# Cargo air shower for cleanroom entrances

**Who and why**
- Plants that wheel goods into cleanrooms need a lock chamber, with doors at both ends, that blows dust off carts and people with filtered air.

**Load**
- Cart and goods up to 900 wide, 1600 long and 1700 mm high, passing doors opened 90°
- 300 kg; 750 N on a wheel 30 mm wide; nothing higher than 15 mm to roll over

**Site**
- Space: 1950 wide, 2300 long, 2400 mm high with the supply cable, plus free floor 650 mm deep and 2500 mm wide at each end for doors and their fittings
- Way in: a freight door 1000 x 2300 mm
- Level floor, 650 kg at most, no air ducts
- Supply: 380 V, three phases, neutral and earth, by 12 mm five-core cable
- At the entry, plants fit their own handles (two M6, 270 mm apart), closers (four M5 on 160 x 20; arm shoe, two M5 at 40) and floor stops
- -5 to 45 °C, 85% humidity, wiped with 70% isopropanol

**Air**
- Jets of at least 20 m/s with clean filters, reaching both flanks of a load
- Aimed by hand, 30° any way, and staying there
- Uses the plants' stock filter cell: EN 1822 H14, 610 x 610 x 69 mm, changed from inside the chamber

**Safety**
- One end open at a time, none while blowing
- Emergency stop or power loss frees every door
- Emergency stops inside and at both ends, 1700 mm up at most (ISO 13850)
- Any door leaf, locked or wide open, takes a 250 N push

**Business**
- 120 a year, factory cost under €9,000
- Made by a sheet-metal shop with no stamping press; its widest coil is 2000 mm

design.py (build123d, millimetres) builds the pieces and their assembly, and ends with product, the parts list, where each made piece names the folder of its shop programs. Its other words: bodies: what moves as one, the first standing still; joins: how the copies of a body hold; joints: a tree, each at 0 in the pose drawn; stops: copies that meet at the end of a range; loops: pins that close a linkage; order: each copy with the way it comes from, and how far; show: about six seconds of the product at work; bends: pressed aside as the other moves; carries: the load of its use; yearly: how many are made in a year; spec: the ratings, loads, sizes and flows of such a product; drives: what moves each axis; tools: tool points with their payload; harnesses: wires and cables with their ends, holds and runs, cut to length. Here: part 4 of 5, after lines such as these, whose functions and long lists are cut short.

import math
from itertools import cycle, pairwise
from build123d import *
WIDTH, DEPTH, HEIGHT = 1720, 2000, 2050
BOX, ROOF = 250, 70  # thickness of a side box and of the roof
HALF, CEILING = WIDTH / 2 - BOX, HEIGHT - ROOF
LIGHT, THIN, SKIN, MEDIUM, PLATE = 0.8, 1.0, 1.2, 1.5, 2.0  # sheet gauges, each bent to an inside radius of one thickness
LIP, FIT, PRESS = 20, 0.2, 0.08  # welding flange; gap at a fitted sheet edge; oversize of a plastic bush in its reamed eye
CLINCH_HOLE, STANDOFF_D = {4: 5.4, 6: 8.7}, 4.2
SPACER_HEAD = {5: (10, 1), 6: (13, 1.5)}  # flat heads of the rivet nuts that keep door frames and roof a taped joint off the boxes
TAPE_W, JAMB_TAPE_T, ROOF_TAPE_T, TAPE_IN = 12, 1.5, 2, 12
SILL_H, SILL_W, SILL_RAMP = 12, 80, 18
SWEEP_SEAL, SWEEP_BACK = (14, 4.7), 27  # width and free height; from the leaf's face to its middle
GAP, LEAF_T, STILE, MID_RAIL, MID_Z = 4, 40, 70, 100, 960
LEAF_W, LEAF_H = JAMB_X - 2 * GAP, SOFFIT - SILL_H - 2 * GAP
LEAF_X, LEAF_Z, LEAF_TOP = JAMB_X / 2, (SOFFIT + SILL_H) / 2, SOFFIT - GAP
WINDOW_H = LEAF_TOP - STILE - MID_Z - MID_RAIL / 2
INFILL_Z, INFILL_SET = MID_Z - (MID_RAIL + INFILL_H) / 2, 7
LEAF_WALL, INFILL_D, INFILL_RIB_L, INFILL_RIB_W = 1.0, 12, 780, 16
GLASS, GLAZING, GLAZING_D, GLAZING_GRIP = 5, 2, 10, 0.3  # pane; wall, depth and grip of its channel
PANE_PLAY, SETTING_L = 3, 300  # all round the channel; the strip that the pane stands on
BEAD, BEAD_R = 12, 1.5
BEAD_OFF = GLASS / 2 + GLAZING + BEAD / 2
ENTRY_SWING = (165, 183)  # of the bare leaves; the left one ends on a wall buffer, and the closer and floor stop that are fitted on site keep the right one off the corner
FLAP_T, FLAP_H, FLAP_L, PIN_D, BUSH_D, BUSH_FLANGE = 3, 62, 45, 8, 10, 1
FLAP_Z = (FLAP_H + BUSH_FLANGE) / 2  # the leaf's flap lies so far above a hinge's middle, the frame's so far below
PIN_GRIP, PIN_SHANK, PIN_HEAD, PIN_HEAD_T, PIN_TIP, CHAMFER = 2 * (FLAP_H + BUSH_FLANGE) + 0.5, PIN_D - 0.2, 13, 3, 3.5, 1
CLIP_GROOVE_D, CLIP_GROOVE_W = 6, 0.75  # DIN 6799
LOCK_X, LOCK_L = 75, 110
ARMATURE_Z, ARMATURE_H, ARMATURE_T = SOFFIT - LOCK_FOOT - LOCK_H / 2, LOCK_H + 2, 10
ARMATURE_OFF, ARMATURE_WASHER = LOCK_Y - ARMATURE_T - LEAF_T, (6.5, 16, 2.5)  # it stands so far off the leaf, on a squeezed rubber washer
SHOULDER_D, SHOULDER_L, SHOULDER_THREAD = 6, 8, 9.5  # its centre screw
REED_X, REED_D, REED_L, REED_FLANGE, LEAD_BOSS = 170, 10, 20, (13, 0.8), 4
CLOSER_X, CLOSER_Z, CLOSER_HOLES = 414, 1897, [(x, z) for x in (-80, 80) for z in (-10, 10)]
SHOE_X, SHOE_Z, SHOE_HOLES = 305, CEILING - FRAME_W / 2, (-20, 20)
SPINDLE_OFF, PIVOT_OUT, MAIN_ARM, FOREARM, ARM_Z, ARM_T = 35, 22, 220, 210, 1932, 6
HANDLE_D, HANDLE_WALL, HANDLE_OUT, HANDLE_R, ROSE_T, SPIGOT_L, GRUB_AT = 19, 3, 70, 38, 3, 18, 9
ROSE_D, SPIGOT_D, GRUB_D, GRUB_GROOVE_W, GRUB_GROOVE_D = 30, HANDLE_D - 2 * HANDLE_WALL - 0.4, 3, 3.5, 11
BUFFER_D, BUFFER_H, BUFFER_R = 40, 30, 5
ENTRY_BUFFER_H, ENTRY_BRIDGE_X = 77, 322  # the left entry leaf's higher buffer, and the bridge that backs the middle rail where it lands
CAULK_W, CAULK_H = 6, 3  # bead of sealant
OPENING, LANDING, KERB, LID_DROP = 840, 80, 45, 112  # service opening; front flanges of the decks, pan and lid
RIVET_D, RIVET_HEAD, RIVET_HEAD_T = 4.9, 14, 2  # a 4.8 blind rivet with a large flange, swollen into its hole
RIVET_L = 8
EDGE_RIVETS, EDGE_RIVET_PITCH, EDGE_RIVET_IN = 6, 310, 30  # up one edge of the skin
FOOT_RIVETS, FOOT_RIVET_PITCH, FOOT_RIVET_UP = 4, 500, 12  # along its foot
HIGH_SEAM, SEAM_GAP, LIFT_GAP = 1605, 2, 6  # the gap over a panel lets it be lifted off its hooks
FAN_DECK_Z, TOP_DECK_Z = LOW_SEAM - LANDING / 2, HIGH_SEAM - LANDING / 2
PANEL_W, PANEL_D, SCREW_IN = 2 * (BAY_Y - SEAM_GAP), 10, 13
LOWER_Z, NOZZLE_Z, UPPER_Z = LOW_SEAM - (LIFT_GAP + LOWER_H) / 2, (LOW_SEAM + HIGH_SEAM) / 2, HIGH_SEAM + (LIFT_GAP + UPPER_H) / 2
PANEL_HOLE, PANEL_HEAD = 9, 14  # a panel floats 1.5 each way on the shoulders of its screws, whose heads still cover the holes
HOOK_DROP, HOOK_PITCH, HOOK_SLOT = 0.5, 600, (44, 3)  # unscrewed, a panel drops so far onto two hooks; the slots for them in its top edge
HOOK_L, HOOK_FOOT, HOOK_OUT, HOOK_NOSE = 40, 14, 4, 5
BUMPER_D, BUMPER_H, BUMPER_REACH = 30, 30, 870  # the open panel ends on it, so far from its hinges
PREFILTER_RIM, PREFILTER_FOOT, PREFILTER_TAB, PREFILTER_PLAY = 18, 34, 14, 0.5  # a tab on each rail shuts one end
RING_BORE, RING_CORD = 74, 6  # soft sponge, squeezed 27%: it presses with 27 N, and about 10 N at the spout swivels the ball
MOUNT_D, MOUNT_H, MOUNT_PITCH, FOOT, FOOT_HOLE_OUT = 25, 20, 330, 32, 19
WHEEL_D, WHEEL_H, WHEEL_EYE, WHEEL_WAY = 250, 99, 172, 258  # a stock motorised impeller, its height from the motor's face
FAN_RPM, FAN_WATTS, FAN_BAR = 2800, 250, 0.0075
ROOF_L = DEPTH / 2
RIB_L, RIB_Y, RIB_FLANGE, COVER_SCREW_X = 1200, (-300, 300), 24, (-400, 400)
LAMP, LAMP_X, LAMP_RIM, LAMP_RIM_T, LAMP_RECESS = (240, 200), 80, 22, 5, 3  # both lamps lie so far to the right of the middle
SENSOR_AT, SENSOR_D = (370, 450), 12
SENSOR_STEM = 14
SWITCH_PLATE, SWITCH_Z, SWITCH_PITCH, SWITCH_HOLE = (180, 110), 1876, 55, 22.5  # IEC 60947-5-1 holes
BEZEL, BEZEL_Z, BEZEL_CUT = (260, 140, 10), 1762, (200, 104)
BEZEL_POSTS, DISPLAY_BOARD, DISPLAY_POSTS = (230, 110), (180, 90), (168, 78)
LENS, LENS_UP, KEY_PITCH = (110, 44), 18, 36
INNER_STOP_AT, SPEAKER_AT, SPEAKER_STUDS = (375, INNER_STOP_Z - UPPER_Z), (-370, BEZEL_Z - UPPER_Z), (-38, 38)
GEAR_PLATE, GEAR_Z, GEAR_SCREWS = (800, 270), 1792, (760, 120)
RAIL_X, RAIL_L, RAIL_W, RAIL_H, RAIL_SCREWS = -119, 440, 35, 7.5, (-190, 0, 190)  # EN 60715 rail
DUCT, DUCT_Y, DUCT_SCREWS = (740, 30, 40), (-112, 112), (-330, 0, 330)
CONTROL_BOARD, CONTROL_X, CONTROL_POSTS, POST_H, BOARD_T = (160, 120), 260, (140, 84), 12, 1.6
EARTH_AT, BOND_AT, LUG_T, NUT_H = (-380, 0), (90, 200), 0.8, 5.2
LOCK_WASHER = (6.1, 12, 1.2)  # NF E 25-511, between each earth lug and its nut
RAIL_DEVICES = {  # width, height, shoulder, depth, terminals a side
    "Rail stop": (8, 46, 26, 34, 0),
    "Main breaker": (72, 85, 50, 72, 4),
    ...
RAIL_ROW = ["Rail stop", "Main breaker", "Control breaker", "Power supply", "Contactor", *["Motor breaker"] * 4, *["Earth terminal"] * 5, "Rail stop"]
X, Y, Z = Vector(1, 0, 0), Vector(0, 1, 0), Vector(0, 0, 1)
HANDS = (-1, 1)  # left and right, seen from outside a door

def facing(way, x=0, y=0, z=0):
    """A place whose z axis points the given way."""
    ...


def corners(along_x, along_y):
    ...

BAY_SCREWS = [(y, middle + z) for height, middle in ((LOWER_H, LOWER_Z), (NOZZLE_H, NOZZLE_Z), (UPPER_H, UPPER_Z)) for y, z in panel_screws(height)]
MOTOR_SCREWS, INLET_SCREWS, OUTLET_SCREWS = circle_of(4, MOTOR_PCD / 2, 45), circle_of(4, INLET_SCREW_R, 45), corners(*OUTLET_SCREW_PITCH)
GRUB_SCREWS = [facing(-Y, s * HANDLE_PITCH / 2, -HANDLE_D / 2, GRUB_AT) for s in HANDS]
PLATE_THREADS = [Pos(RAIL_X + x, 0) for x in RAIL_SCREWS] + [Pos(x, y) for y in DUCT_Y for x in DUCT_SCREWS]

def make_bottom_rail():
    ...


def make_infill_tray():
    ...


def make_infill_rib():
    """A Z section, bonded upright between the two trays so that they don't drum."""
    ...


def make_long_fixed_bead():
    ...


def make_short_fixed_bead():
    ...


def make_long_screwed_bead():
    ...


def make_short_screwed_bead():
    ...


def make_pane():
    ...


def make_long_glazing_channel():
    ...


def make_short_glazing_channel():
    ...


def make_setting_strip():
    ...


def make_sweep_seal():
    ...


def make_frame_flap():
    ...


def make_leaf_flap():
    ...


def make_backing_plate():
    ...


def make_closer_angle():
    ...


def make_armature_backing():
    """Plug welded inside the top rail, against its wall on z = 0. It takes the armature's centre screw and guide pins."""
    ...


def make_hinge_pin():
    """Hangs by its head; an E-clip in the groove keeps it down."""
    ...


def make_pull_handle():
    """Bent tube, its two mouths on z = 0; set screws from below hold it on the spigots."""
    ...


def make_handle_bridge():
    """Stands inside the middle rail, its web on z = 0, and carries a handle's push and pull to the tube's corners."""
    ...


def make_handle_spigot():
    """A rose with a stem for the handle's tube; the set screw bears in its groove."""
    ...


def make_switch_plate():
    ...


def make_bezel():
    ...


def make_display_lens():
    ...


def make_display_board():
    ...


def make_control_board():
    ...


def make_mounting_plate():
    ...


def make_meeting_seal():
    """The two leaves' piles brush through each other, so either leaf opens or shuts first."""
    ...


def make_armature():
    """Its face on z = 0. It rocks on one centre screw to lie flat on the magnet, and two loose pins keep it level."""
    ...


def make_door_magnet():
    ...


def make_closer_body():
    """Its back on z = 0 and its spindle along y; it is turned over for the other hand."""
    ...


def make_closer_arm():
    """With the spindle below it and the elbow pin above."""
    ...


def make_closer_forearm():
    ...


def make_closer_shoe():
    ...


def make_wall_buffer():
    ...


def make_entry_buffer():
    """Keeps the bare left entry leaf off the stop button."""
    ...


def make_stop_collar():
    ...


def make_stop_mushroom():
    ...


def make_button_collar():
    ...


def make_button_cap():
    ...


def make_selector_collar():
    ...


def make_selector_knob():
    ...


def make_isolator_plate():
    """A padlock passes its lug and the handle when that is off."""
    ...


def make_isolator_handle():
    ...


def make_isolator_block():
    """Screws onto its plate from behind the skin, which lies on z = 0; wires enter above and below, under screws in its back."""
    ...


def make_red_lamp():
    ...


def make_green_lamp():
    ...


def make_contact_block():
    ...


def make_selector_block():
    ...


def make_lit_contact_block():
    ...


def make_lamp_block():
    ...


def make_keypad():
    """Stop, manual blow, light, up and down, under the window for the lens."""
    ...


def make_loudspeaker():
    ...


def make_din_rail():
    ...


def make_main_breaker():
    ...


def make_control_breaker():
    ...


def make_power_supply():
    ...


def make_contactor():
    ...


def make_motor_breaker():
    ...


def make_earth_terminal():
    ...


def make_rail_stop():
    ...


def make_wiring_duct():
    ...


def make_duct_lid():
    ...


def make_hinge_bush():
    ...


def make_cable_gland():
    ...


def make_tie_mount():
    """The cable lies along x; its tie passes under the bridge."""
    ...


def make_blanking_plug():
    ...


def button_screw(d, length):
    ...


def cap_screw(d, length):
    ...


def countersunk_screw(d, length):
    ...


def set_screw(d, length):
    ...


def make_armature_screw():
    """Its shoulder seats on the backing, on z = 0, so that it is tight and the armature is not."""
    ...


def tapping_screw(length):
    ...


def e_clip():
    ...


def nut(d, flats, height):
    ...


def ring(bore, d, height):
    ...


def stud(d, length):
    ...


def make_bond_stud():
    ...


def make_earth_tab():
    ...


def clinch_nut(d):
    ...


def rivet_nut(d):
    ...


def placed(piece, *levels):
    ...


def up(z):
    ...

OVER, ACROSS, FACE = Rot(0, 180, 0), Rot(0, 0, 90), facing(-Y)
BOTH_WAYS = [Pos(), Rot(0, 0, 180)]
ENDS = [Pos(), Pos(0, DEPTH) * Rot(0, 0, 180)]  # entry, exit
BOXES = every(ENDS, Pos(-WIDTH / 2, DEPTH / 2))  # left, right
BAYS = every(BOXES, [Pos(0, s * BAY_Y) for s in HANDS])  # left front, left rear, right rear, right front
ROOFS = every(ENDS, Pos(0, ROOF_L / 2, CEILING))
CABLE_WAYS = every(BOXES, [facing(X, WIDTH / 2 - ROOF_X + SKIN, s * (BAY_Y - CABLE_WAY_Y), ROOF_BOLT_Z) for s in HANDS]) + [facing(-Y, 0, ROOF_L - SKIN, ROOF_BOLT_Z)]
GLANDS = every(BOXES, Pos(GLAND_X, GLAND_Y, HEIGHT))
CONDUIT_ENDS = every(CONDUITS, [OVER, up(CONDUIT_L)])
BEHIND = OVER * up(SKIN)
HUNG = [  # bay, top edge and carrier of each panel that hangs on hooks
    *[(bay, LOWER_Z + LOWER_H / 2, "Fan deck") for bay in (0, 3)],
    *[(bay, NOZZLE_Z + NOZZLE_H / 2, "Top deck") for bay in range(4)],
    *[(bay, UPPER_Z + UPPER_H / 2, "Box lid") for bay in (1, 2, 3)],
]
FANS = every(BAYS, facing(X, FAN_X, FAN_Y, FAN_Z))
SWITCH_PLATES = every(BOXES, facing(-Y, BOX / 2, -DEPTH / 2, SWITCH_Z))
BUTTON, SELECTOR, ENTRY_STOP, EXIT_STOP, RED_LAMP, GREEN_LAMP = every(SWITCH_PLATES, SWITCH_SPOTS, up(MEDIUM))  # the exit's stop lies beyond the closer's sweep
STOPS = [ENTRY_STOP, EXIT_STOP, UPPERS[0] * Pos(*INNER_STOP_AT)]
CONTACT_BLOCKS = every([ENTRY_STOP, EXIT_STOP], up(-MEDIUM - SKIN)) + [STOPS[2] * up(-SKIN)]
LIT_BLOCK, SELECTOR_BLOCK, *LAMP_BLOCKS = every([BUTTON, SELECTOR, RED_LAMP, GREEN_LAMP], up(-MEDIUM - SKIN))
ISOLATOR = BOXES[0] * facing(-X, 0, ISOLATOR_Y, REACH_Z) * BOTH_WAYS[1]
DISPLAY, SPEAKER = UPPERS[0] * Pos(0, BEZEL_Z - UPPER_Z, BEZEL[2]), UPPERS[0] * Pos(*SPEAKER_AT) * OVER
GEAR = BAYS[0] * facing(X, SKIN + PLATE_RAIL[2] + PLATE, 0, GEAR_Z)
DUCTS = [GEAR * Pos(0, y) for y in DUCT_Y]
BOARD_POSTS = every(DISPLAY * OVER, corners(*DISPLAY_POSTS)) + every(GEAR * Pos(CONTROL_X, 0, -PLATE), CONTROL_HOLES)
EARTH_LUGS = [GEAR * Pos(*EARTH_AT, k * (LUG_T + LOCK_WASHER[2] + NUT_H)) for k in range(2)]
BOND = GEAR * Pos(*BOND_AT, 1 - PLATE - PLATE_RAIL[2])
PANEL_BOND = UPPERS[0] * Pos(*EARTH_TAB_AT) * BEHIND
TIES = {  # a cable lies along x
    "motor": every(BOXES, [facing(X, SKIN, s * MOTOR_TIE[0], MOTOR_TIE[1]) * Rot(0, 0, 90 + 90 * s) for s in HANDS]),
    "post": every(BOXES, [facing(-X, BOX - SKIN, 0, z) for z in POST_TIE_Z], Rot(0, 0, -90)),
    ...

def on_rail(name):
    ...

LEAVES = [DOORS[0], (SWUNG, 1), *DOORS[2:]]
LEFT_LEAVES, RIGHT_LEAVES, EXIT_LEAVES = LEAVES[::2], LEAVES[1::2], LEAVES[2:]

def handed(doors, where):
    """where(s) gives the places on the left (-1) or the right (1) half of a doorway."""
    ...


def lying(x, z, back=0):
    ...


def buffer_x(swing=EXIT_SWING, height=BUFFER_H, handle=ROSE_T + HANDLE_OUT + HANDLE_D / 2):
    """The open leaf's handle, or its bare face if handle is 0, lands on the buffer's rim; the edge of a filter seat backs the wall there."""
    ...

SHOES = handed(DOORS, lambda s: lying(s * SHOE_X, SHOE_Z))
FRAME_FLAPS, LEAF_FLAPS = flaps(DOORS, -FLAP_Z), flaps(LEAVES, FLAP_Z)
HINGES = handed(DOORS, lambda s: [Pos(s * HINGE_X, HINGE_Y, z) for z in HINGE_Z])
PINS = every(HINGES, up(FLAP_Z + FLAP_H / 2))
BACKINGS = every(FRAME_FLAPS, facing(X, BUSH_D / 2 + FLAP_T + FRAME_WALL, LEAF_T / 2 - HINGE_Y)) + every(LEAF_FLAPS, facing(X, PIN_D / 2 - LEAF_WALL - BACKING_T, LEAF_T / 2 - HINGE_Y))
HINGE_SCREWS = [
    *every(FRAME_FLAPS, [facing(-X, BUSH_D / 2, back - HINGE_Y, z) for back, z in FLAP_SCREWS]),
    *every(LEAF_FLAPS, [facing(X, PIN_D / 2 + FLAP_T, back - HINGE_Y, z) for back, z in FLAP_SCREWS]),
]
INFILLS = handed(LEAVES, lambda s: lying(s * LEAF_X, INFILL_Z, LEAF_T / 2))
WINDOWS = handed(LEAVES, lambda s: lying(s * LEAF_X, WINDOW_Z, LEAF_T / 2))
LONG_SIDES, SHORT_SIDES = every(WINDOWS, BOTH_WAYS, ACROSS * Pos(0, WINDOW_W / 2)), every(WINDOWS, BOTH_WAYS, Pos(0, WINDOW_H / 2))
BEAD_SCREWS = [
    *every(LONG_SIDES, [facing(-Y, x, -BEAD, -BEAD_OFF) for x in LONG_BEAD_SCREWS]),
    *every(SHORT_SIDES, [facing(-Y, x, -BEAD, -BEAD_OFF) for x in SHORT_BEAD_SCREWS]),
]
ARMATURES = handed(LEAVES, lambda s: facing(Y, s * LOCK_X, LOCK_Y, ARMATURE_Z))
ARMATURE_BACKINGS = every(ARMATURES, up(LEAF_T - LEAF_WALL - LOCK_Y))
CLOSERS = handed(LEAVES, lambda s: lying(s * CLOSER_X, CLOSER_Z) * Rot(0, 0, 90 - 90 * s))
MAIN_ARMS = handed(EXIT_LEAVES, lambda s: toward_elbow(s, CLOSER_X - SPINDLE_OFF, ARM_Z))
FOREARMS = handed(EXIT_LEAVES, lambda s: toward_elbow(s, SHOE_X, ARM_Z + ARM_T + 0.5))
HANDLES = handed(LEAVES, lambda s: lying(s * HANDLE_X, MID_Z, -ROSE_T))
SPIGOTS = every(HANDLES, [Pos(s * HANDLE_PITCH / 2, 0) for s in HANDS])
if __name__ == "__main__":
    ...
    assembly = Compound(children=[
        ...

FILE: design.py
        *placed(make_bottom_rail(), handed(LEAVES, lambda s: lying(s * LEAF_X, LEAF_TOP - LEAF_H) * Rot(0, 0, 180))),  # Bottom rail
        *placed(make_infill_tray(), INFILLS, [OVER, Pos()], up(INFILL_SET - LEAF_T / 2)),  # Infill tray
        *placed(make_infill_rib(), INFILLS, ACROSS),  # Infill rib
        *placed(make_long_fixed_bead(), LONG_SIDES, up(BEAD / 2 + BEAD_OFF)),  # Long fixed bead
        *placed(make_short_fixed_bead(), SHORT_SIDES, up(BEAD / 2 + BEAD_OFF)),  # Short fixed bead
        *placed(make_pane(), WINDOWS, up(-GLASS / 2)),  # Pane
        *placed(make_long_glazing_channel(), LONG_SIDES, Pos(0, -PANE_PLAY)),  # Long glazing channel
        *placed(make_short_glazing_channel(), SHORT_SIDES, Pos(0, -PANE_PLAY)),  # Short glazing channel
        *placed(make_setting_strip(), WINDOWS, facing(Y, 0, -WINDOW_H / 2)),  # Setting strip
        *placed(make_long_screwed_bead(), LONG_SIDES, up(BEAD / 2 - BEAD_OFF)),  # Long screwed bead
        *placed(make_short_screwed_bead(), SHORT_SIDES, up(BEAD / 2 - BEAD_OFF)),  # Short screwed bead
        *placed(tapping_screw(19), BEAD_SCREWS),  # Bead screw
        *placed(make_meeting_seal(), handed(LEAVES, lambda s: facing(X * -s, s * GAP, LEAF_T / 2, LEAF_Z)), ACROSS),  # Meeting seal
        *placed(make_sweep_seal(), handed(LEAVES, lambda s: facing(-Z, s * LEAF_X, SWEEP_BACK, LEAF_TOP - LEAF_H)), BOTH_WAYS[1]),  # Sweep seal
        *placed(make_door_magnet(), handed(LEAVES, lambda s: Pos(s * REED_X, LEAF_T / 2, LEAF_TOP))),  # Door magnet
        *placed(make_armature(), ARMATURES),  # Armature
        *placed(make_armature_backing(), ARMATURE_BACKINGS),  # Armature backing
        *placed(ring(*ARMATURE_WASHER), ARMATURES, up(-ARMATURE_T - (ARMATURE_OFF + ARMATURE_WASHER[2]) / 2)),  # Armature washer
        *placed(make_armature_screw(), ARMATURE_BACKINGS),  # Armature screw
        *placed(make_closer_angle(), handed(LEAVES, lambda s: lying(s * CLOSER_X, LEAF_TOP - LEAF_WALL, LEAF_WALL))),  # Closer angle
        *placed(make_handle_bridge(), SPIGOTS, up(-ROSE_T - LEAF_WALL), ACROSS),  # Handle bridge
        *placed(make_handle_bridge(), lying(-ENTRY_BRIDGE_X, MID_Z, LEAF_WALL), ACROSS),  # Handle bridge
        *placed(rivet_nut(6), SPIGOTS, up(-ROSE_T)),  # Handle rivet nut

        *placed(make_frame_flap(), FRAME_FLAPS),  # Frame flap
        *placed(make_leaf_flap(), LEAF_FLAPS),  # Leaf flap
        *placed(make_backing_plate(), BACKINGS),  # Backing plate
        *placed(countersunk_screw(4, 10), HINGE_SCREWS),  # Hinge screw
        *placed(make_hinge_bush(), HINGES, up(-FLAP_Z), [Pos(), OVER], up(FLAP_H / 2)),  # Hinge bush
        *placed(make_hinge_pin(), PINS),  # Hinge pin
        *placed(e_clip(), PINS, up(-PIN_GRIP - CLIP_GROOVE_W) * ACROSS),  # Hinge clip

        *placed(make_closer_body(), CLOSERS[2:]),  # Closer body
        *placed(make_closer_arm(), MAIN_ARMS),  # Closer arm
        *placed(make_closer_forearm(), FOREARMS),  # Closer forearm
        *placed(make_closer_shoe(), SHOES[2:]),  # Closer shoe
        *placed(e_clip(), MAIN_ARMS, Pos(MAIN_ARM, 0, 2 * ARM_T + 0.6)),  # Elbow clip
        *placed(button_screw(5, 16), CLOSERS[2:], [Pos(*hole, 8) for hole in CLOSER_HOLES]),  # Closer screw
        *placed(button_screw(5, 12), SHOES[2:], [Pos(x, 0, 4) for x in SHOE_HOLES]),  # Shoe screw
        *placed(make_pull_handle(), HANDLES[2:]),  # Pull handle
        *placed(make_handle_spigot(), SPIGOTS[4:]),  # Handle spigot
        *placed(cap_screw(6, 30), SPIGOTS[4:], up(SPIGOT_L)),  # Spigot screw
        *placed(set_screw(GRUB_D, 4), HANDLES[2:], GRUB_SCREWS),  # Handle set screw
        *placed(make_wall_buffer(), handed(EXIT_LEAVES, lambda s: lying(s * buffer_x(), MID_Z))),  # Wall buffer
        lying(-buffer_x(ENTRY_SWING[0], ENTRY_BUFFER_H, 0), MID_Z) * make_entry_buffer(),  # Entry buffer-1

        *placed(make_switch_plate(), SWITCH_PLATES),  # Switch plate
        BUTTON * make_button_collar(),  # Button collar-1
        BUTTON * make_button_cap(),  # Button cap-1
        SELECTOR * make_selector_collar(),  # Selector collar-1
        SELECTOR * Rot(0, 0, 45) * make_selector_knob(),  # Selector knob-1
        *placed(make_stop_collar(), STOPS),  # Stop collar
        *placed(make_stop_mushroom(), STOPS),  # Stop mushroom
        RED_LAMP * make_red_lamp(),  # Red lamp-1
        GREEN_LAMP * make_green_lamp(),  # Green lamp-1
        *placed(make_contact_block(), CONTACT_BLOCKS),  # Contact block
        SELECTOR_BLOCK * make_selector_block(),  # Selector block-1
        LIT_BLOCK * make_lit_contact_block(),  # Lit contact block-1
        *placed(make_lamp_block(), LAMP_BLOCKS),  # Lamp block
        ISOLATOR * make_isolator_plate(),  # Isolator plate-1
        ISOLATOR * make_isolator_handle(),  # Isolator handle-1
        ISOLATOR * up(-SKIN) * make_isolator_block(),  # Isolator block-1
        DISPLAY * OVER * make_bezel(),  # Bezel-1
        DISPLAY * make_keypad(),  # Keypad-1
        DISPLAY * Pos(0, LENS_UP) * make_display_lens(),  # Display lens-1
        DISPLAY * up(-POST_H - BOARD_T) * make_display_board(),  # Display board-1
        *placed(ring(3, STANDOFF_D, BEZEL[2]), DISPLAY * OVER, corners(*BEZEL_POSTS)),  # Bezel standoff
        *placed(button_screw(3, 6), DISPLAY * OVER, corners(*BEZEL_POSTS), up(BEZEL[2] + SKIN)),  # Bezel screw
        SPEAKER * up(SKIN) * make_loudspeaker(),  # Loudspeaker-1
        *placed(stud(3, 8), SPEAKER, [Pos(0, y) for y in SPEAKER_STUDS]),  # Speaker stud
        *placed(nut(3, 5.5, 2.4), SPEAKER, [Pos(0, y, SKIN + 2) for y in SPEAKER_STUDS]),  # Speaker nut

        GEAR * make_mounting_plate(),  # Mounting plate-1
        *placed(clinch_nut(4), GEAR, PLATE_THREADS, up(-PLATE) * OVER),  # Rail clinch nut
        *placed(button_screw(6, 12), GEAR, corners(*GEAR_SCREWS)),  # Plate screw
        GEAR * Pos(RAIL_X, 0) * make_din_rail(),  # DIN rail-1
        *placed(button_screw(4, 6), GEAR, [Pos(RAIL_X + x, 0, 1) for x in RAIL_SCREWS]),  # Rail screw
        *placed(make_main_breaker(), on_rail("Main breaker")),  # Main breaker
        *placed(make_control_breaker(), on_rail("Control breaker")),  # Control breaker
        *placed(make_power_supply(), on_rail("Power supply")),  # Power supply
        *placed(make_contactor(), on_rail("Contactor")),  # Contactor
        *placed(make_motor_breaker(), on_rail("Motor breaker")),  # Motor breaker
        *placed(make_earth_terminal(), on_rail("Earth terminal")),  # Earth terminal
        *placed(make_rail_stop(), on_rail("Rail stop")),  # Rail stop
        *placed(make_wiring_duct(), DUCTS),  # Wiring duct
        *placed(make_duct_lid(), DUCTS, up(DUCT[2])),  # Duct lid
        *placed(button_screw(4, 6), DUCTS, [Pos(x, 0, 1.5) for x in DUCT_SCREWS]),  # Duct screw
        GEAR * Pos(CONTROL_X, 0, POST_H - PLATE) * make_control_board(),  # Control board-1
        *placed(ring(3, STANDOFF_D, POST_H), BOARD_POSTS),  # Board standoff
        *placed(button_screw(3, 6), BOARD_POSTS, up(POST_H + BOARD_T)),  # Board screw
        GEAR * Pos(*EARTH_AT, -PLATE) * stud(6, 20),  # Earth stud-1
        BOND * OVER * make_bond_stud(),  # Bond stud-1
        *placed(ring(*LOCK_WASHER), [*EARTH_LUGS, BOND], up(LUG_T)),  # Earth lock washer
        *placed(nut(6, 10, NUT_H), [*EARTH_LUGS, BOND], up(LUG_T + LOCK_WASHER[2])),  # Earth nut
        PANEL_BOND * make_earth_tab(),  # Earth tab-1
        GLANDS[0] * make_cable_gland(),  # Cable gland-1
        GLANDS[1] * make_blanking_plug(),  # Blanking plug-1
        *placed(nut(20, 24, 4), GLANDS, BEHIND),  # Gland nut
        *placed(make_tie_mount(), sum(TIES.values(), [])),  # Tie mount
    ])


# ======== The product

STAINLESS, BRUSHED, POLISHED = "stainless steel 304", "stainless steel", "chrome"


def of(piece, *sets, each=1):
    """The copies of a piece in the given sets (bays, leaves, ends), which count from 0."""
    return [f"{piece}-{k * each + i + 1}" for k in sets for i in range(each)]


def one(piece, k=0):
    return f"{piece}-{k + 1}"


def first(piece, count):
    return of(piece, 0, each=count)


def hand(piece, door):
    return one(f"{('Left', 'Right')[door % 2]} {piece}", door // 2)


def at(place, x=0, y=0, z=0):
    return [round(v, 3) for v in (place * Pos(x, y, z)).position]


def way(place, direction=Z):
    return (place * Pos(direction)).position - place.position


def made(material, finish, *names):
    return {name: {"folder": name.lower().replace(" ", "_"), "material": material, "finish": finish} for name in names}


def standard(part, *names):
    return {name: {"bought": part, "material": STAINLESS, "finish": BRUSHED} for name in names}


def hardened(part, *names):
    """Of a hardened grade, since they have to be harder than the stainless sheet."""
    return {name: {"bought": part, "material": "stainless steel 420", "finish": BRUSHED} for name in names}


def unit(name, material, finish, grams, *threads):
    return {"bought": name, "material": material, "finish": finish, "grams": grams, **({"threads": list(threads)} if threads else {})}


def thread(d, z0, z1, male=False, place=Pos()):
    return {"male": male, "d": d, "pitch": {4: 0.7, 5: 0.8, 10: 1.5, 20: 1.5}.get(d, 1), "from": at(place, z=z0), "to": at(place, z=z1)}


def rivet_nuts(d, *names):
    return {name: unit(f"rivet nut M{d}, thin head, stainless", STAINLESS, "dark grey steel", d - 3, thread(d, 0, -2 * d - 2)) for name in names}


def spacer_nuts(d):
    return unit(f"rivet nut M{d}, flat head, stainless", STAINLESS, BRUSHED, d - 2, thread(d, SPACER_HEAD[d][1], -2 * d - 2))


MOTOR = f"external-rotor fan motor, three-phase 380 V {FAN_WATTS} W {FAN_RPM} rpm, sealed ball bearings, with backward-curved impeller {WHEEL_D} x {WHEEL_H}, balanced to G6.3"
MAIN_SWITCH, FLAG_HINGE = "rotary operator for a main switch, 22 mm fixing, padlockable, red on yellow", "weld-on flag hinge 60 x 12 with drive-in pin, stainless"
CLOSER, CLOSER_LINK = "hydraulic overhead door closer EN 1154 size 2, with back check and adjustable delay", "door closer forearm with shoe"
SEALANT = f"neutral-cure cleanroom silicone sealant, gunned as a bead {CAULK_W} x {CAULK_H}"
STOP, PUSH, TURN = "emergency stop button 22 mm, latching", "illuminated push button 22 mm 24 V, push on and push off", "selector switch 22 mm, two positions"

PIECES = {
    **made(STAINLESS, BRUSHED, "Base runner", "Base cross bar", "Tread plate"),
    **made(STAINLESS, BRUSHED, "Side skin", "Isolator skin", "Switch end wall", "Plain end wall", "Middle post", "Bottom pan", "Fan deck", "Top deck", "Box lid"),
    **made(STAINLESS, BRUSHED, "Skin stiffener", "Lifting channel", "Conduit", "Fan rail", "Plate rail"),
    **made(STAINLESS, BRUSHED, "Filter seat", "Plenum divider", "Filter holder", "Clamp lug", "Filter clamp"),
    **made(STAINLESS, BRUSHED, "Entry roof tray", "Exit roof tray", "Roof rib", "Roof cover"),
    **made(STAINLESS, BRUSHED, "Grille panel", "Nozzle panel", "Tall nozzle panel", "Control panel", "Upper panel", "Long brace", "Short brace", "Hinge bar"),
    **made(STAINLESS, BRUSHED, "Stiffener", "Panel rib", "Panel hook", "Prefilter rail", "Bezel", "Inlet guard", "Outlet clamp"),
    **made(STAINLESS, POLISHED, "Nozzle dish", "Nozzle ball", "Ball back", "Pull handle", "Handle spigot"),
    **made("acetal (POM)", "white plastic", "Nozzle retainer"),
    **made("steel DC01", "grey paint", "Scroll motor plate", "Scroll wrapper", "Scroll inlet plate", "Outlet flange"),
    **made("aluminium 5052-H32", "aluminium", "Inlet ring"),
    **made(STAINLESS, BRUSHED, "Left jamb", "Right jamb", "Header", "Threshold", "Threshold bar", "Jamb stop", "Head stop", "Centre stop"),
    **made(STAINLESS, BRUSHED, *[f"{side} {member}" for member in ("hinge stile", "meeting stile", "top rail", "middle rail") for side in ("Left", "Right")]),
    **made(STAINLESS, BRUSHED, "Bottom rail", "Infill tray", "Infill rib", "Handle bridge", "Closer angle", "Shoe angle", "Armature backing"),
    **made(STAINLESS, BRUSHED, "Long fixed bead", "Short fixed bead", "Long screwed bead", "Short screwed bead"),
    **made(STAINLESS, BRUSHED, "Frame flap", "Leaf flap", "Backing plate", "Hinge pin"),
    **made("soda-lime glass", "clear", "Pane"),  # toughened once its edges are ground
    **made("rubber EPDM", "black rubber", "Long glazing channel", "Short glazing channel", "Setting strip", "Sweep seal", "Outlet seal"),
    **made("rubber EPDM", "grey rubber", "Jamb seal", "Head seal", "Centre seal", "Panel cross seal", "Lower panel seal", "Nozzle panel seal", "Upper panel seal"),
    **made("aluminium 5052-H32", "#93a9ba paint", "Switch plate"),
    **made("acrylic", "#301418 plastic", "Display lens"),
    **made("galvanised steel DX51D", "zinc steel", "Mounting plate"),
    **made("FR4", "green plastic", "Display board", "Control board"),
    "HEPA filter": unit("HEPA air filter H14 610 x 610 x 69, glass-fibre pleats in an aluminium frame", "glass fibre", "white plastic", 3600),
    "HEPA gasket": unit("filter gasket 16 x 6, closed-cell neoprene foam", "foam", "black rubber", 35),
    "Holder seal": unit(f"{SEALANT}, 2.3 m", "silicone", "grey rubber", 50),
    "Deck seal": unit(f"{SEALANT}, 2.7 m", "silicone", "grey rubber", 55),
    "Prefilter": unit("pleated panel air filter G4 395 x 395 x 21", "felt", "#d5dde2 plastic", 350),
    "Motor case": unit(MOTOR, "aluminium", "aluminium", 2200, *[thread(6, 0, 12, place=screw) for screw in MOTOR_SCREWS]),
    "Impeller": unit(MOTOR, "steel", "black paint", 1900),
    "Pilot screw": unit("low-head shoulder screw M6 x 8, shoulder 8 x 2.4", STAINLESS, BRUSHED, 8, thread(6, 0, -8, True)),
    "Rubber mount": unit("anti-vibration bobbin mount 25 x 20, 45 Shore A, M6 male and female", "rubber NR", "black rubber", 28, thread(6, 0, -8, True), thread(6, MOUNT_H, MOUNT_H - 10)),
    "Friction ring": unit(f"endless sponge cord ring {RING_BORE} x {RING_CORD}, soft closed-cell EPDM foam with a skin", "foam", "black rubber", 2),
    "Meeting seal": unit("self-adhesive polypropylene pile weatherstrip 12 x 4.5 with a centre fin", "felt", "dark grey rubber", 18),
    "Jamb tape": unit(f"self-adhesive closed-cell foam sealing tape {TAPE_W} x {JAMB_TAPE_T}", "foam", "grey rubber", 5),
    "Roof tape": unit(f"self-adhesive closed-cell foam sealing tape {TAPE_W} x {ROOF_TAPE_T}", "foam", "grey rubber", 7),
    "Cover seal": unit("closed-cell foam sealing strip 3 x 8", "foam", "grey rubber", 15),
    "Post knuckle": unit(FLAG_HINGE, STAINLESS, BRUSHED, 31),
    "Panel knuckle": unit(FLAG_HINGE, STAINLESS, BRUSHED, 28),
    "Knuckle pin": unit(FLAG_HINGE, STAINLESS, BRUSHED, 9),
    "Cable bush": unit("snap-in cable bushing for a 32 hole", "PA6", "black plastic", 3),
    "Lock cable bush": unit("snap-in cable bushing for a 20 hole", "PA6", "black plastic", 2),
    "Conduit bush": unit("push-in end bushing for a 28 conduit", "rubber EPDM", "black rubber", 3),
    "Base nut": unit("serrated flange nut DIN 6923 M6, stainless", STAINLESS, BRUSHED, 3, thread(6, 0, 6)),
    "Skin rivet": unit(f"closed-end blind rivet 4.8 x {RIVET_L}, large flange {RIVET_HEAD}, stainless", STAINLESS, "dark grey steel", 2.6),
    "Lifting nut": unit("hexagon weld nut M10, stainless", STAINLESS, BRUSHED, 11, thread(10, 0, 8)),
    "Ceiling lamp": unit(f"recessed LED panel lamp 24 V 12 W, {LAMP[0]} x {LAMP[1]}, with four spring clips", "aluminium", "white plastic", 400),
    "Infrared sensor": unit("infrared presence sensor 24 V, three wires, M12 stem", "ABS", "black plastic", 25, thread(SENSOR_D, 0, SENSOR_STEM, True)),
    "Lock magnet": unit("electromagnetic door lock 24 V 2.9 W, 600 N, fail-safe, on its mounting foot", "steel", "grey steel", 300),
    "Armature": unit(f"armature plate for an electromagnetic lock, {LOCK_L} x {ARMATURE_H} x {ARMATURE_T}, with two guide pins", "steel", "zinc steel", 203),
    "Armature washer": unit("rubber washer 6.5 x 16 x 2.5", "rubber EPDM", "black rubber", 0.5),
    "Armature screw": unit(f"socket shoulder screw M5 x {SHOULDER_THREAD}, shoulder {SHOULDER_D} x {SHOULDER_L}", STAINLESS, BRUSHED, 6, thread(5, 0, -SHOULDER_THREAD, True)),
    "Reed contact": unit("recessed reed door switch 24 V with locking wings, 10 x 20", "ABS", "white plastic", 5),
    "Door magnet": unit("recessed actuating magnet in a capsule with locking wings, 10 x 15", "ABS", "white plastic", 5),
    "Hinge bush": unit("flanged polymer plain bearing 8 x 10 x 15", "acetal (POM)", "dark grey plastic", 0.8),
    "Closer body": unit(CLOSER, "aluminium", "aluminium", 850),
    "Closer arm": unit(CLOSER, "steel", "zinc steel", 280),
    "Closer forearm": unit(CLOSER_LINK, "steel", "zinc steel", 190),
    "Closer shoe": unit(CLOSER_LINK, "steel", "zinc steel", 60),
    "Wall buffer": unit(f"self-adhesive wall door buffer {BUFFER_D} x {BUFFER_H}", "rubber EPDM", "grey rubber", 42),
    "Entry buffer": unit(f"EPDM round bar {BUFFER_D}, 70 Shore A, cut to {ENTRY_BUFFER_H}, one end rounded, with an adhesive pad", "rubber EPDM", "grey rubber", 109),
    "Panel bumper": unit(f"rubber stop buffer {BUMPER_D} x {BUMPER_H} on a stainless base, M6 x 10 stud", "rubber EPDM", "grey rubber", 32, thread(6, 0, 10, True)),
    "Button collar": unit(PUSH, "PA6", "black plastic", 14, thread(22, 0, -16, True)),
    "Button cap": unit(PUSH, "PC", "#d8908c plastic", 6),
    "Selector collar": unit(TURN, "PA6", "black plastic", 14, thread(22, 0, -16, True)),
    "Selector knob": unit(TURN, "PA6", "black plastic", 7),
    "Isolator plate": unit(MAIN_SWITCH, "PA6", "yellow plastic", 45, thread(22, 0, -16, True)),
    "Isolator handle": unit(MAIN_SWITCH, "PA6", "red plastic", 20),
    "Isolator block": unit("four-pole main switch-disconnector 400 V 20 A, with fixing collar and terminal covers", "PA6", "grey plastic", 150, thread(22, 0, -16)),
    "Stop collar": unit(STOP, "PA6", "dark grey plastic", 16, thread(22, 0, -16, True)),
    "Stop mushroom": unit(STOP, "PA6", "#d0504a plastic", 18),
    "Red lamp": unit("signal lamp 22 mm, red LED 24 V 0.4 W", "PC", "red plastic", 14, thread(22, 0, -16, True)),
    "Green lamp": unit("signal lamp 22 mm, green LED 24 V 0.4 W", "PC", "green plastic", 14, thread(22, 0, -16, True)),
    "Contact block": unit("contact block 24 V 3 A, one positive-opening break contact, with fixing collar", "PA6", "black plastic", 30, thread(22, 0, -16)),
    "Selector block": unit("contact block 24 V 3 A, one make contact, with fixing collar", "PA6", "black plastic", 30, thread(22, 0, -16)),
    "Lit contact block": unit("contact block 24 V 3 A, one make contact, with LED 0.4 W and fixing collar", "PA6", "black plastic", 36, thread(22, 0, -16)),
    "Lamp block": unit("lamp terminal block with fixing collar", "PA6", "black plastic", 22, thread(22, 0, -16)),
    "Keypad": unit("self-adhesive membrane keypad, five keys", "PET", "#66747f plastic", 35),
    "Loudspeaker": unit("loudspeaker 8 ohm 2 W, 58 across", "steel", "black paint", 70),
    "DIN rail": unit(f"top-hat rail EN 60715 35 x 7.5, {RAIL_L} long", "steel", "zinc steel", 157),
    "Main breaker": unit("four-pole isolating circuit breaker 400 V C10", "PA6", "light grey plastic", 460),
    "Control breaker": unit("circuit breaker 230 V C2, one pole and neutral", "PA6", "light grey plastic", 115),
    "Power supply": unit("rail power supply 230 V to 24 V 60 W", "PC", "dark grey plastic", 190),
    "Contactor": unit("three-pole contactor 400 V 9 A, coil 24 V DC", "PA6", "grey plastic", 480),
    "Motor breaker": unit("motor overload breaker 400 V 0.63 to 1 A", "PA6", "grey plastic", 260),
    "Earth terminal": unit("rail earth terminal 4 mm2", "PA6", "#7fae2e plastic", 14),
    "Bond stud": unit("earthing weld stud M6 x 12 with flange", STAINLESS, BRUSHED, 3.5, thread(6, 0, -12, True)),
    "Earth lock washer": unit("serrated conical contact lock washer NF E 25-511, 6.1 x 12 x 1.2", "stainless spring steel 301", BRUSHED, 0.8),
    "Earth tab": unit("earthing weld tab 6.3 x 0.8", STAINLESS, BRUSHED, 2),
    "Rail stop": unit("rail end clip", "PA6", "grey plastic", 8),
    "Wiring duct": unit("slotted wiring duct 30 x 40", "PVC", "grey plastic", 130),
    "Duct lid": unit("clip-on lid for wiring duct 30", "PVC", "grey plastic", 68),
    "Cable gland": unit("cable gland M20 x 1.5, for 9 to 14", "PA6", "black plastic", 12, thread(20, 0, -9, True)),
    "Tie mount": unit("self-adhesive cable tie mount 25 x 25", "PA6", "white plastic", 1.6),
    "Blanking plug": unit("blanking plug M20 x 1.5", "PA6", "grey plastic", 4, thread(20, 0, -8, True)),
    "Gland nut": unit("gland lock nut M20 x 1.5", "PA6", "black plastic", 1, thread(20, 0, 4)),
    "Panel screw": unit(f"truss head shoulder screw M4 x 8, shoulder 6 x 10, head {PANEL_HEAD}", STAINLESS, BRUSHED, 5, thread(4, -PANEL_D, -PANEL_D - 8, True)),
    **rivet_nuts(4, "Panel rivet nut", "Lock rivet nut"),
    "Jamb rivet nut": spacer_nuts(5),
    "Roof rivet nut": spacer_nuts(6),
    **rivet_nuts(6, "Handle rivet nut"),
    **hardened("CLINCH M4", "Outlet clinch nut", "Cover clinch nut", "Inlet clinch nut", "Rail clinch nut"),
    **hardened("CLINCH M6", "Mount clinch nut", "Plate clinch nut", "Bumper clinch nut"),
    **hardened("STUD M3x8", "Speaker stud"),
    **hardened("STUD M4x10", "Prefilter stud"),
    **hardened("STANDOFF M3x10", "Bezel standoff"),
    **hardened("STUD M6x12", "Base stud"),
    **hardened("STUD M6x20", "Earth stud"),
    **hardened("STANDOFF M3x12", "Board standoff"),
    **standard("ISO4032 M3", "Speaker nut"),
    **standard("DIN466 M4", "Prefilter nut"),
    **standard("ISO4032 M6", "Roof nut", "Earth nut"),
    **standard("ISO4035 M12x1", "Sensor nut"),
    **{name: {"bought": "DIN6799 6", "material": "stainless spring steel 301", "flexible": True} for name in ("Hinge clip", "Elbow clip")},
    **standard("ISO4017 M6x10", "Mount bolt"),
    **standard("ISO4017 M6x16", "Roof bolt"),
    **standard("ISO7380 M3x6", "Board screw", "Bezel screw"),
    **standard("TAPPING 2.9x9.5", "Nozzle screw"),
    **standard("ISO7380 M4x6", "Rail screw", "Duct screw", "Cover screw"),
    **standard("ISO7380 M4x8", "Inlet screw"),
    **standard("ISO7380 M5x12", "Shoe screw"),
    **standard("ISO7380 M5x16", "Closer screw"),
    **standard("ISO7380 M6x12", "Motor screw", "Plate screw"),
    **standard("ISO7380 M10x16", "Blanking screw"),

    **standard("ISO4762 M4x12", "Clamp screw", "Outlet screw"),
    **standard("ISO4762 M4x30", "Lock screw"),
    **standard("ISO4762 M5x16", "Frame screw"),
    **standard("ISO4762 M6x30", "Spigot screw"),
    **standard("ISO10642 M4x10", "Hinge screw"),
    **standard("ISO4026 M3x4", "Handle set screw"),
    **hardened("TAPPING 2.9x19", "Bead screw"),
}

# ---- What is joined, and the order of assembly

JOINS = []
ROOF_TRAYS = [one("Entry roof tray"), one("Exit roof tray")]
BAY_ROOF = (0, 1, 1, 0)  # 0 for a bay under the entry's half of the roof, 1 under the exit's
BOX_SKINS = [one("Isolator skin"), one("Side skin")]


def join(copies, to, how):
    JOINS.extend([copy, other, how] for copy in listed(copies) for other in listed(to))


def listed(copies):
    return [copies] if isinstance(copies, str) else copies


def put(copies, source=Z, travel=60, then=(), **joins):
    """A step of the order; then: further moves outward; weld=, glue=, press= and the like name what the copies are joined to."""
    for how, to in joins.items():
        join(copies, to, how)
    if then:
        return {"put": listed(copies), "path": [[round(v, 3) for v in move] for move in (source * travel, *then)]}
    return {"put": listed(copies), "from": [round(v, 6) for v in source], "travel": travel}


def gunned(seal, onto):
    join(seal, onto, "glue")
    return {"put": [seal], "in_place": "poured"}


def group(name, *steps):
    return {"group": name, "steps": list(steps)}


def bay_end(bay):
    return one(("Switch end wall", "Plain end wall")[bay % 2], bay // 2)


def nut_carrier(bay, y, z):
    """The member of a side box that takes the panel screw at y, z."""
    if y:
        return bay_end(bay) if y * HANDS[bay % 2] > 0 else one("Middle post", bay // 2)
    return one("Bottom pan" if z < FAN_DECK_Z else "Fan deck" if z < TOP_DECK_Z else "Top deck" if z < UPPER_Z else "Box lid", bay // 2)


NUT_CARRIERS = [nut_carrier(bay, y, z) for bay in range(4) for y, z in BAY_SCREWS]


def base_steps():
    """TIG butt welds, ground flush."""
    return [
        *[group(f"runner {k}", put(one("Base runner", k)), put(of("Base stud", k, each=3), -Z, press=one("Base runner", k))) for k in range(4)],
        group("base", put(one("Base cross bar"), weld=first("Base runner", 4)), *[put(f"@runner {k}") for k in range(4)], put(one("Base cross bar", 1), weld=first("Base runner", 4))),
        put("@base"),
    ]


def box_steps(box):
    """The box is built up on its skin: the shelves are stood on it, the seats between them, and the end walls are pushed on until they meet the seats.

    Pan and switch end wall are riveted to the skin, which squares the box. The other laps, lips and brims are spot welded, edges TIG stitched, and reliefs and notches welded shut.
    Welds and open cut edges are dressed with a flap brush, edges broken 0.2 to 0.3.
    Once it is passivated, decks and holders get their beads; the riveted laps, the seats' flanges and notches and the plenums' other seams are caulked alike
    """
    inward, along, bays = way(BOXES[box], X), way(BOXES[box], Y), (2 * box, 2 * box + 1)
    skin, seats, ends = BOX_SKINS[box], of("Filter seat", *bays), [bay_end(bay) for bay in bays]
    post, pan, fan_deck, top_deck, lid = (one(name, box) for name in ("Middle post", "Bottom pan", "Fan deck", "Top deck", "Box lid"))
    fan_rails, plate_rails = of("Fan rail", box, each=4), first("Plate rail", 0 if box else 2)
    holders, channels = of("Filter holder", *bays), of("Lifting channel", *bays)
    rivets = of("Skin rivet", box, each=FOOT_RIVETS + EDGE_RIVETS)
    join([pan, fan_deck, top_deck, lid], [*ends, post], "weld")
    join(seats, [fan_deck, top_deck], "weld")
    join(seats[1], seats[0], "weld")
    join([fan_deck, top_deck, lid, ends[1], *plate_rails], skin, "weld")
    join(fan_rails, pan, "weld")
    join(channels, lid, "weld")
    return [
        *[group(rail, put(rail), put(of("Mount clinch nut", 4 * box + k, each=2), -Z, press=rail)) for k, rail in enumerate(fan_rails)],
        *[group(rail, put(rail), put(of("Plate clinch nut", k, each=2), -inward, press=rail)) for k, rail in enumerate(plate_rails)],
        *[group(seat, put(seat), put(holder, inward, 200, weld=seat), put(of("Clamp lug", bay, each=4), inward, 200, weld=holder)) for bay, seat, holder in zip(bays, seats, holders)],
        *[group(lift, put(lift), put(one("Lifting nut", bay), -Z, weld=lift)) for bay, lift in zip(bays, channels)],
        group(lid, put(lid), *[put(f"@{lift}", -Z, 150) for lift in channels]),
        group(fan_deck, put(fan_deck), put(of("Outlet clinch nut", *bays, each=4), press=fan_deck)),
        group(
            f"box {box}",
            put(skin),
            put(pan, inward, BOX),
            put(rivets[:FOOT_RIVETS], -inward, crimp=[skin, pan]),
            *[put(f"@{rail}", Z, 60, [inward * BOX]) for rail in fan_rails],
            put(f"@{fan_deck}", inward, BOX),
            *[put(of("Skin stiffener", bay, each=2), Z, LANDING, [inward * BOX], weld=skin) for bay in bays],
            put(one("Plenum divider", box), -along, weld=[skin, seats[0]]),
            *[put(f"@{seat}", Z, 2 * LANDING, [inward * BOX]) for seat in seats],
            put(top_deck, inward, LIP, [Z * 600]),
            put(one("Conduit", box), Z, HEIGHT, weld=[fan_deck, top_deck]),
            *[put(f"@{rail}", inward, BOX) for rail in plate_rails],
            *([] if box else [put(one("Bond stud"), inward, BOX, weld=skin)]),
            *[put(end, along * s, 150, weld=seat) for end, s, seat in zip(ends, HANDS, seats)],
            put(rivets[FOOT_RIVETS:], -inward, crimp=[skin, ends[0]]),
            put(post, inward),
            put(f"@{lid}", Z, 150),
            *[put(of("Panel hook", k, each=2), inward, weld=one(carrier, box)) for k, (bay, _, carrier) in enumerate(HUNG) if bay in bays],
            *([] if box else [put(first("Post knuckle", 2), inward, weld=post)]),
            *[gunned(seal, [shelf, skin, *ends]) for seal, shelf in zip(of("Deck seal", box, each=2), (fan_deck, top_deck))],
            *[gunned(one("Holder seal", bay), [seat, holder]) for bay, seat, holder in zip(bays, seats, holders)],
            *[put([one("Panel rivet nut", k) for k, carrier in enumerate(NUT_CARRIERS) if carrier == member], inward, crimp=member) for member in (*ends, post, pan, fan_deck, top_deck, lid)],
            *[put(one("Jamb tape", bay), inward, glue=end) for bay, end in zip(bays, ends)],
            put(one("Roof tape", box), inward, glue=lid),
        ),
        put(f"@box {box}"),
        put(of("Blanking screw", *bays)),  # in place of the eye bolts
    ]


def base_nut_steps(box):
    """The boxes stand at the outer ends of their slots while frames and roof go in; the screws draw them up, and these nuts come last."""
    inward, along, nuts = way(BOXES[box], X), way(BOXES[box], Y), of("Base nut", box, each=6)
    return [
        put(nuts[1::3], Z, 70, [along * 100, inward * BOX]),  # behind the middle post
        put(nuts[::3] + nuts[2::3], Z, 70, [inward * BOX]),
    ]


def blower_steps(bay):
    """The scroll is TIG welded. Every screw is set with thread-locker."""
    out = way(FANS[bay])
    back, wrapper, front, flange = (one(name, bay) for name in ("Scroll motor plate", "Scroll wrapper", "Scroll inlet plate", "Outlet flange"))
    return [
        group(front, put(front, weld=wrapper), put(of("Inlet clinch nut", bay, each=4), -out, press=front)),
        group(
            f"blower {bay}",
            put(back),
            put(wrapper, out, weld=back),
            put(f"@{front}", out),
            put(flange, Z, weld=[back, wrapper, front]),
            put([one("Motor case", bay), one("Impeller", bay)], out, 160),
            put(of("Motor screw", bay, each=4), -out),
            put(one("Inlet ring", bay), out),
            put(one("Inlet guard", bay), out),
            put(of("Inlet screw", bay, each=4), out),
            put(one("Outlet clamp", bay)),
            put(one("Outlet seal", bay), glue=flange),
        ),
        put(of("Rubber mount", bay, each=4)),
        put(of("Pilot screw", bay, each=2)),
        put(f"@blower {bay}", out, HALF, [way(ENDS[BAY_ROOF[bay]], -Y) * ROOF_L]),
        put(of("Mount bolt", bay, each=2), Z, 30, [out * BOX]),
        put(of("Outlet screw", bay, each=4), -Z, 30, [out * BOX]),  # past both ends of the outlet flange
    ]


def backing_steps(member, sets, source):
    """The backing plates slide in from the tube's end and are plug welded."""
    return [put(plate, source, HEIGHT, weld=member) for plate in of("Backing plate", sets, each=3)]


def frame_steps(end):
    out, doors, header, sill = way(ENDS[end], -Y), (2 * end, 2 * end + 1), one("Header", end), one("Threshold", end)
    jambs, welded, fitted, screwed = [], [], [], []
    for door in doors:
        jamb, side = hand("jamb", door), way(ENDS[end], X * HANDS[door % 2])
        join(jamb, [header, sill], "weld")
        jambs.append(group(jamb, put(jamb), *backing_steps(jamb, door, Z), put(of("Jamb rivet nut", door, each=4), side, crimp=jamb)))
        welded += [put(f"@{jamb}", side), put(one("Head stop", door), -out, weld=header), put(one("Jamb stop", door), -out, weld=jamb)]
        fitted += [
            put(one("Lock magnet", door), -Z),
            put(of("Lock screw", door, each=2), -Z),
            put(one("Reed contact", door), -Z, snap=header),
            put(of("Frame flap", door, each=3), out),
            put(of("Hinge screw", door, each=9), -side),
            *[put(one("Hinge bush", 2 * k + i), source, 30, press=one("Frame flap", k)) for k in range(3 * door, 3 * door + 3) for i, source in enumerate((Z, -Z))],
            put(one("Jamb seal", door), -side, glue=one("Jamb stop", door)),
            put(one("Head seal", door), out, glue=one("Head stop", door)),
        ]
        screwed.append(put(of("Frame screw", door, each=4), side, 40, [out * -130, side * -300]))
    return [
        *jambs,
        group(sill, put(sill), put(one("Threshold bar", end), -Z, weld=sill)),
        group(
            f"frame {end}",
            put(header),
            *[put(one("Shoe angle", door), way(ENDS[end], X * s), HALF, weld=header) for door, s in zip(doors, HANDS)],
            *welded[:3],
            put(f"@{sill}", out, 120),
            *welded[3:],
            put(one("Centre stop", end), -out, weld=header),
            put(of("Lock rivet nut", end, each=4), -Z, crimp=header),
            *fitted,
            put(one("Centre seal", end), out, glue=one("Centre stop", end)),
        ),
        put(f"@frame {end}", out, 120),
        *screwed,
    ]


def roof_steps(end):
    """The tray's corners are welded shut, and its rim is broken 0.2 to 0.3 with a flap brush. It is bedded in silicone on the header and against the other tray, and so is its lamp's rim."""
    roof_tray, ribs = ROOF_TRAYS[end], of("Roof rib", end, each=2)
    join(ribs, roof_tray, "weld")
    join(roof_tray, one("Header", end), "glue")
    return [
        *[group(rib, put(rib), put(of("Cover clinch nut", 2 * end + k, each=len(COVER_SCREW_X)), -Z, 80, press=rib)) for k, rib in enumerate(ribs)],
        group(
            f"roof {end}",
            put(roof_tray),
            *([put(one("Bumper clinch nut"), Z, 80, press=roof_tray)] if end else []),
            *[put(f"@{rib}", Z, 80) for rib in ribs],
            *[put(of("Roof rivet nut", bay, each=3), way(BAYS[bay], -X), crimp=roof_tray) for bay in range(4) if BAY_ROOF[bay] == end],
            put(one("Ceiling lamp", end), -Z, snap=roof_tray),
            *([put(one("Infrared sensor"), -Z), put(one("Sensor nut"), Z, 80), put(one("Panel bumper"), -Z)] if end else []),
        ),
        put(f"@roof {end}", Z, 130),
        put(one("Lock cable bush", end), Z, 90, snap=roof_tray),
        *[put(bush, way(ROOFS[end], Y), 40, [Z * 80], snap=rib) for bush, rib in zip(of("Lock cable bush", 1 + end, each=2), ribs)],
    ]


def roof_joint_steps():
    return [
        *[put(of("Roof bolt", bay, each=3), way(BAYS[bay], -X), 30) for bay in range(4)],
        put(first("Roof bolt", 16)[12:], -Y, 30),
        put(first("Roof nut", 4), Y, 30),
        *[put(one("Cable bush", k), way(place), 30, snap=ROOF_TRAYS[BAY_ROOF[k % 4]]) for k, place in enumerate(CABLE_WAYS)],
    ]


def switchgear_steps():
    plate, rail = one("Mounting plate"), one("DIN rail")
    return [
        group(
            "switchgear",
            put(plate),
            put([*first("Board standoff", len(BOARD_POSTS))[4:], *first("Rail clinch nut", len(PLATE_THREADS)), one("Earth stud")], -X, press=plate),
            put([rail, *first("Wiring duct", 2), one("Control board")], X),
            put(ties("board"), X, glue=plate),
            put([*first("Rail screw", 3), *first("Duct screw", 6), *first("Board screw", len(BOARD_POSTS))[4:]], X),
            *[put(copy, X, 120, snap=rail) for name in RAIL_DEVICES for copy in first(name, RAIL_ROW.count(name))],
        ),
        put("@switchgear", X, 500, [Z * -200]),
        put(first("Plate screw", 4), X),
        put([one("Cable gland"), one("Blanking plug")]),
        put([one("Isolator plate"), one("Isolator handle")], -X),
        put(one("Isolator block"), X, 150, [Y * 100, X * 300]),
        *[put(one("Gland nut", box), -Z, 40, [way(place, X) * 80, Z * -140, way(place, X) * 300]) for box, place in enumerate(BOXES)],
        put(one("Switch plate"), -Y),
        put([one("Button collar"), one("Button cap")], -Y),
        put([one("Selector collar"), one("Selector knob")], -Y),
        put([one("Stop collar"), one("Stop mushroom")], -Y),
        *[put(block, Y, 30, [X * (2 - k) * SWITCH_PITCH, Y * 100, X * 300]) for k, block in enumerate([one("Lit contact block"), one("Selector block"), one("Contact block")])],
        put(one("Switch plate", 1), Y),
        put([one("Red lamp"), one("Green lamp")], Y),
        put([one("Stop collar", 1), one("Stop mushroom", 1)], Y),
        put([one("Contact block", 1), *first("Lamp block", 2)], -Y, 200, [X * -400]),
    ]


def ties(name):
    kinds = [kind for kind, places in TIES.items() for _ in places]
    return [one("Tie mount", k) for k, kind in enumerate(kinds) if kind == name]


def cable_steps():
    """The harnesses are laid between the last tie mount and the earth nuts."""
    return [
        *[put(one("Conduit bush", k), way(place), 100, [way(BAYS[k], move) for move in (X * -20, Y * 100, X * 300)], press=one("Conduit", k // 2)) for k, place in enumerate(CONDUIT_ENDS)],
        *[put(ties("motor")[bay], way(BAYS[bay], X), 40, [way(BAYS[bay], Y) * -100 * HANDS[bay % 2], way(BAYS[bay], X) * 300], glue=BOX_SKINS[bay // 2]) for bay in range(4)],
        *[put(ties("post")[2 * box :][:2], way(place, -X), 30, [way(place, Y) * 100, way(place, X) * 300], glue=one("Middle post", box)) for box, place in enumerate(BOXES)],
        put(ties("roof") + ties("lamp") + ties("door")[:2] + ties("leads")[:1], Z, 80, glue=ROOF_TRAYS[0]),
        put(ties("trunk") + ties("sensor") + ties("door")[2:] + ties("leads")[1:], Z, 80, glue=ROOF_TRAYS[1]),
        put(ties("wall"), X, 180, [Y * -100, X * 300], glue=BOX_SKINS[0]),
        put(ties("riser"), X, 400, glue=BOX_SKINS[0]),
        put(ties("exit"), -X, 400, glue=BOX_SKINS[1]),
        put(ties("supply"), glue=one("Box lid")),
        *[put(one(name, k), X, 120, [Z * -100, X * 300]) for k in range(3) for name in ("Earth lock washer", "Earth nut")],  # tightened until the washer lies flat
        *[put(one("Duct lid", k), X, clamp=one("Wiring duct", k)) for k in range(2)],  # they clip over beads on the ducts' fingers
    ]


def control_panel_steps():
    panel, bezel = one("Control panel"), one("Bezel")
    return [
        group(
            "display",
            put(bezel),
            put([*first("Bezel standoff", 4), *first("Board standoff", 4)], X, press=bezel),
            put([one("Keypad"), one("Display lens")], X, glue=bezel),
            put(one("Display board"), -X),
            put(first("Board screw", 4), -X),
        ),
        group(
            "controls",
            put(panel),
            put([one("Earth tab"), one("Hinge bar"), *first("Long brace", 2)], -X, weld=panel),  # TIG stitched, and the face regrained
            put(first("Short brace", 2), -X, weld=[panel, *first("Long brace", 2)]),
            put(first("Panel knuckle", 2), Y, weld=panel),
            put(first("Speaker stud", 2), X, press=panel),
            put("@display", X),
            put([one("Stop collar", 2), one("Stop mushroom", 2)], X),
            put([one("Loudspeaker"), one("Contact block", 2)], -X),
            put(ties("panel"), -X, glue=panel),
            put([*first("Bezel screw", 4), *first("Speaker nut", 2)], -X),
        ),
    ]


def hang(panel, out, *then):
    """Lifted over its hooks, let down onto their noses, and pushed home against its seals."""
    return put(f"@{panel}", out, HOOK_SLOT[1] / 2, [Z * HOOK_NOSE, *then])


def lower_seal_steps(bay, panel):
    return [put(of(name, bay, each=2), way(BAYS[bay], -X), 100, glue=panel) for name in ("Panel cross seal", "Lower panel seal")]


def grille_steps(bay):
    """Two prefilters stand in a spot-welded rail behind the grille of an entry bay; the upper rail comes off by two knurled nuts, and they lift out."""
    out, box = way(BAYS[bay], X), bay // 2
    panel = one("Grille panel", box)
    return [
        group(
            panel,
            put(panel),
            put(one("Prefilter rail", 2 * box), -out, weld=panel),
            put(of("Prefilter stud", box, each=2), out, press=panel),
            *lower_seal_steps(bay, panel),
            *[put(copy, Z, PREFILTER_RIM, [-out * 100]) for copy in of("Prefilter", box, each=2)],
            put(one("Prefilter rail", 2 * box + 1), -out),
            put(of("Prefilter nut", box, each=2), -out),
        ),
        hang(panel, out, out * 30, Z * 2 * SILL_H, out * 300),
    ]


def bay_screws(bay, upper):
    return [copy for copy, (_, z) in zip(of("Panel screw", bay, each=len(BAY_SCREWS)), BAY_SCREWS) if (z > HIGH_SEAM) == upper]
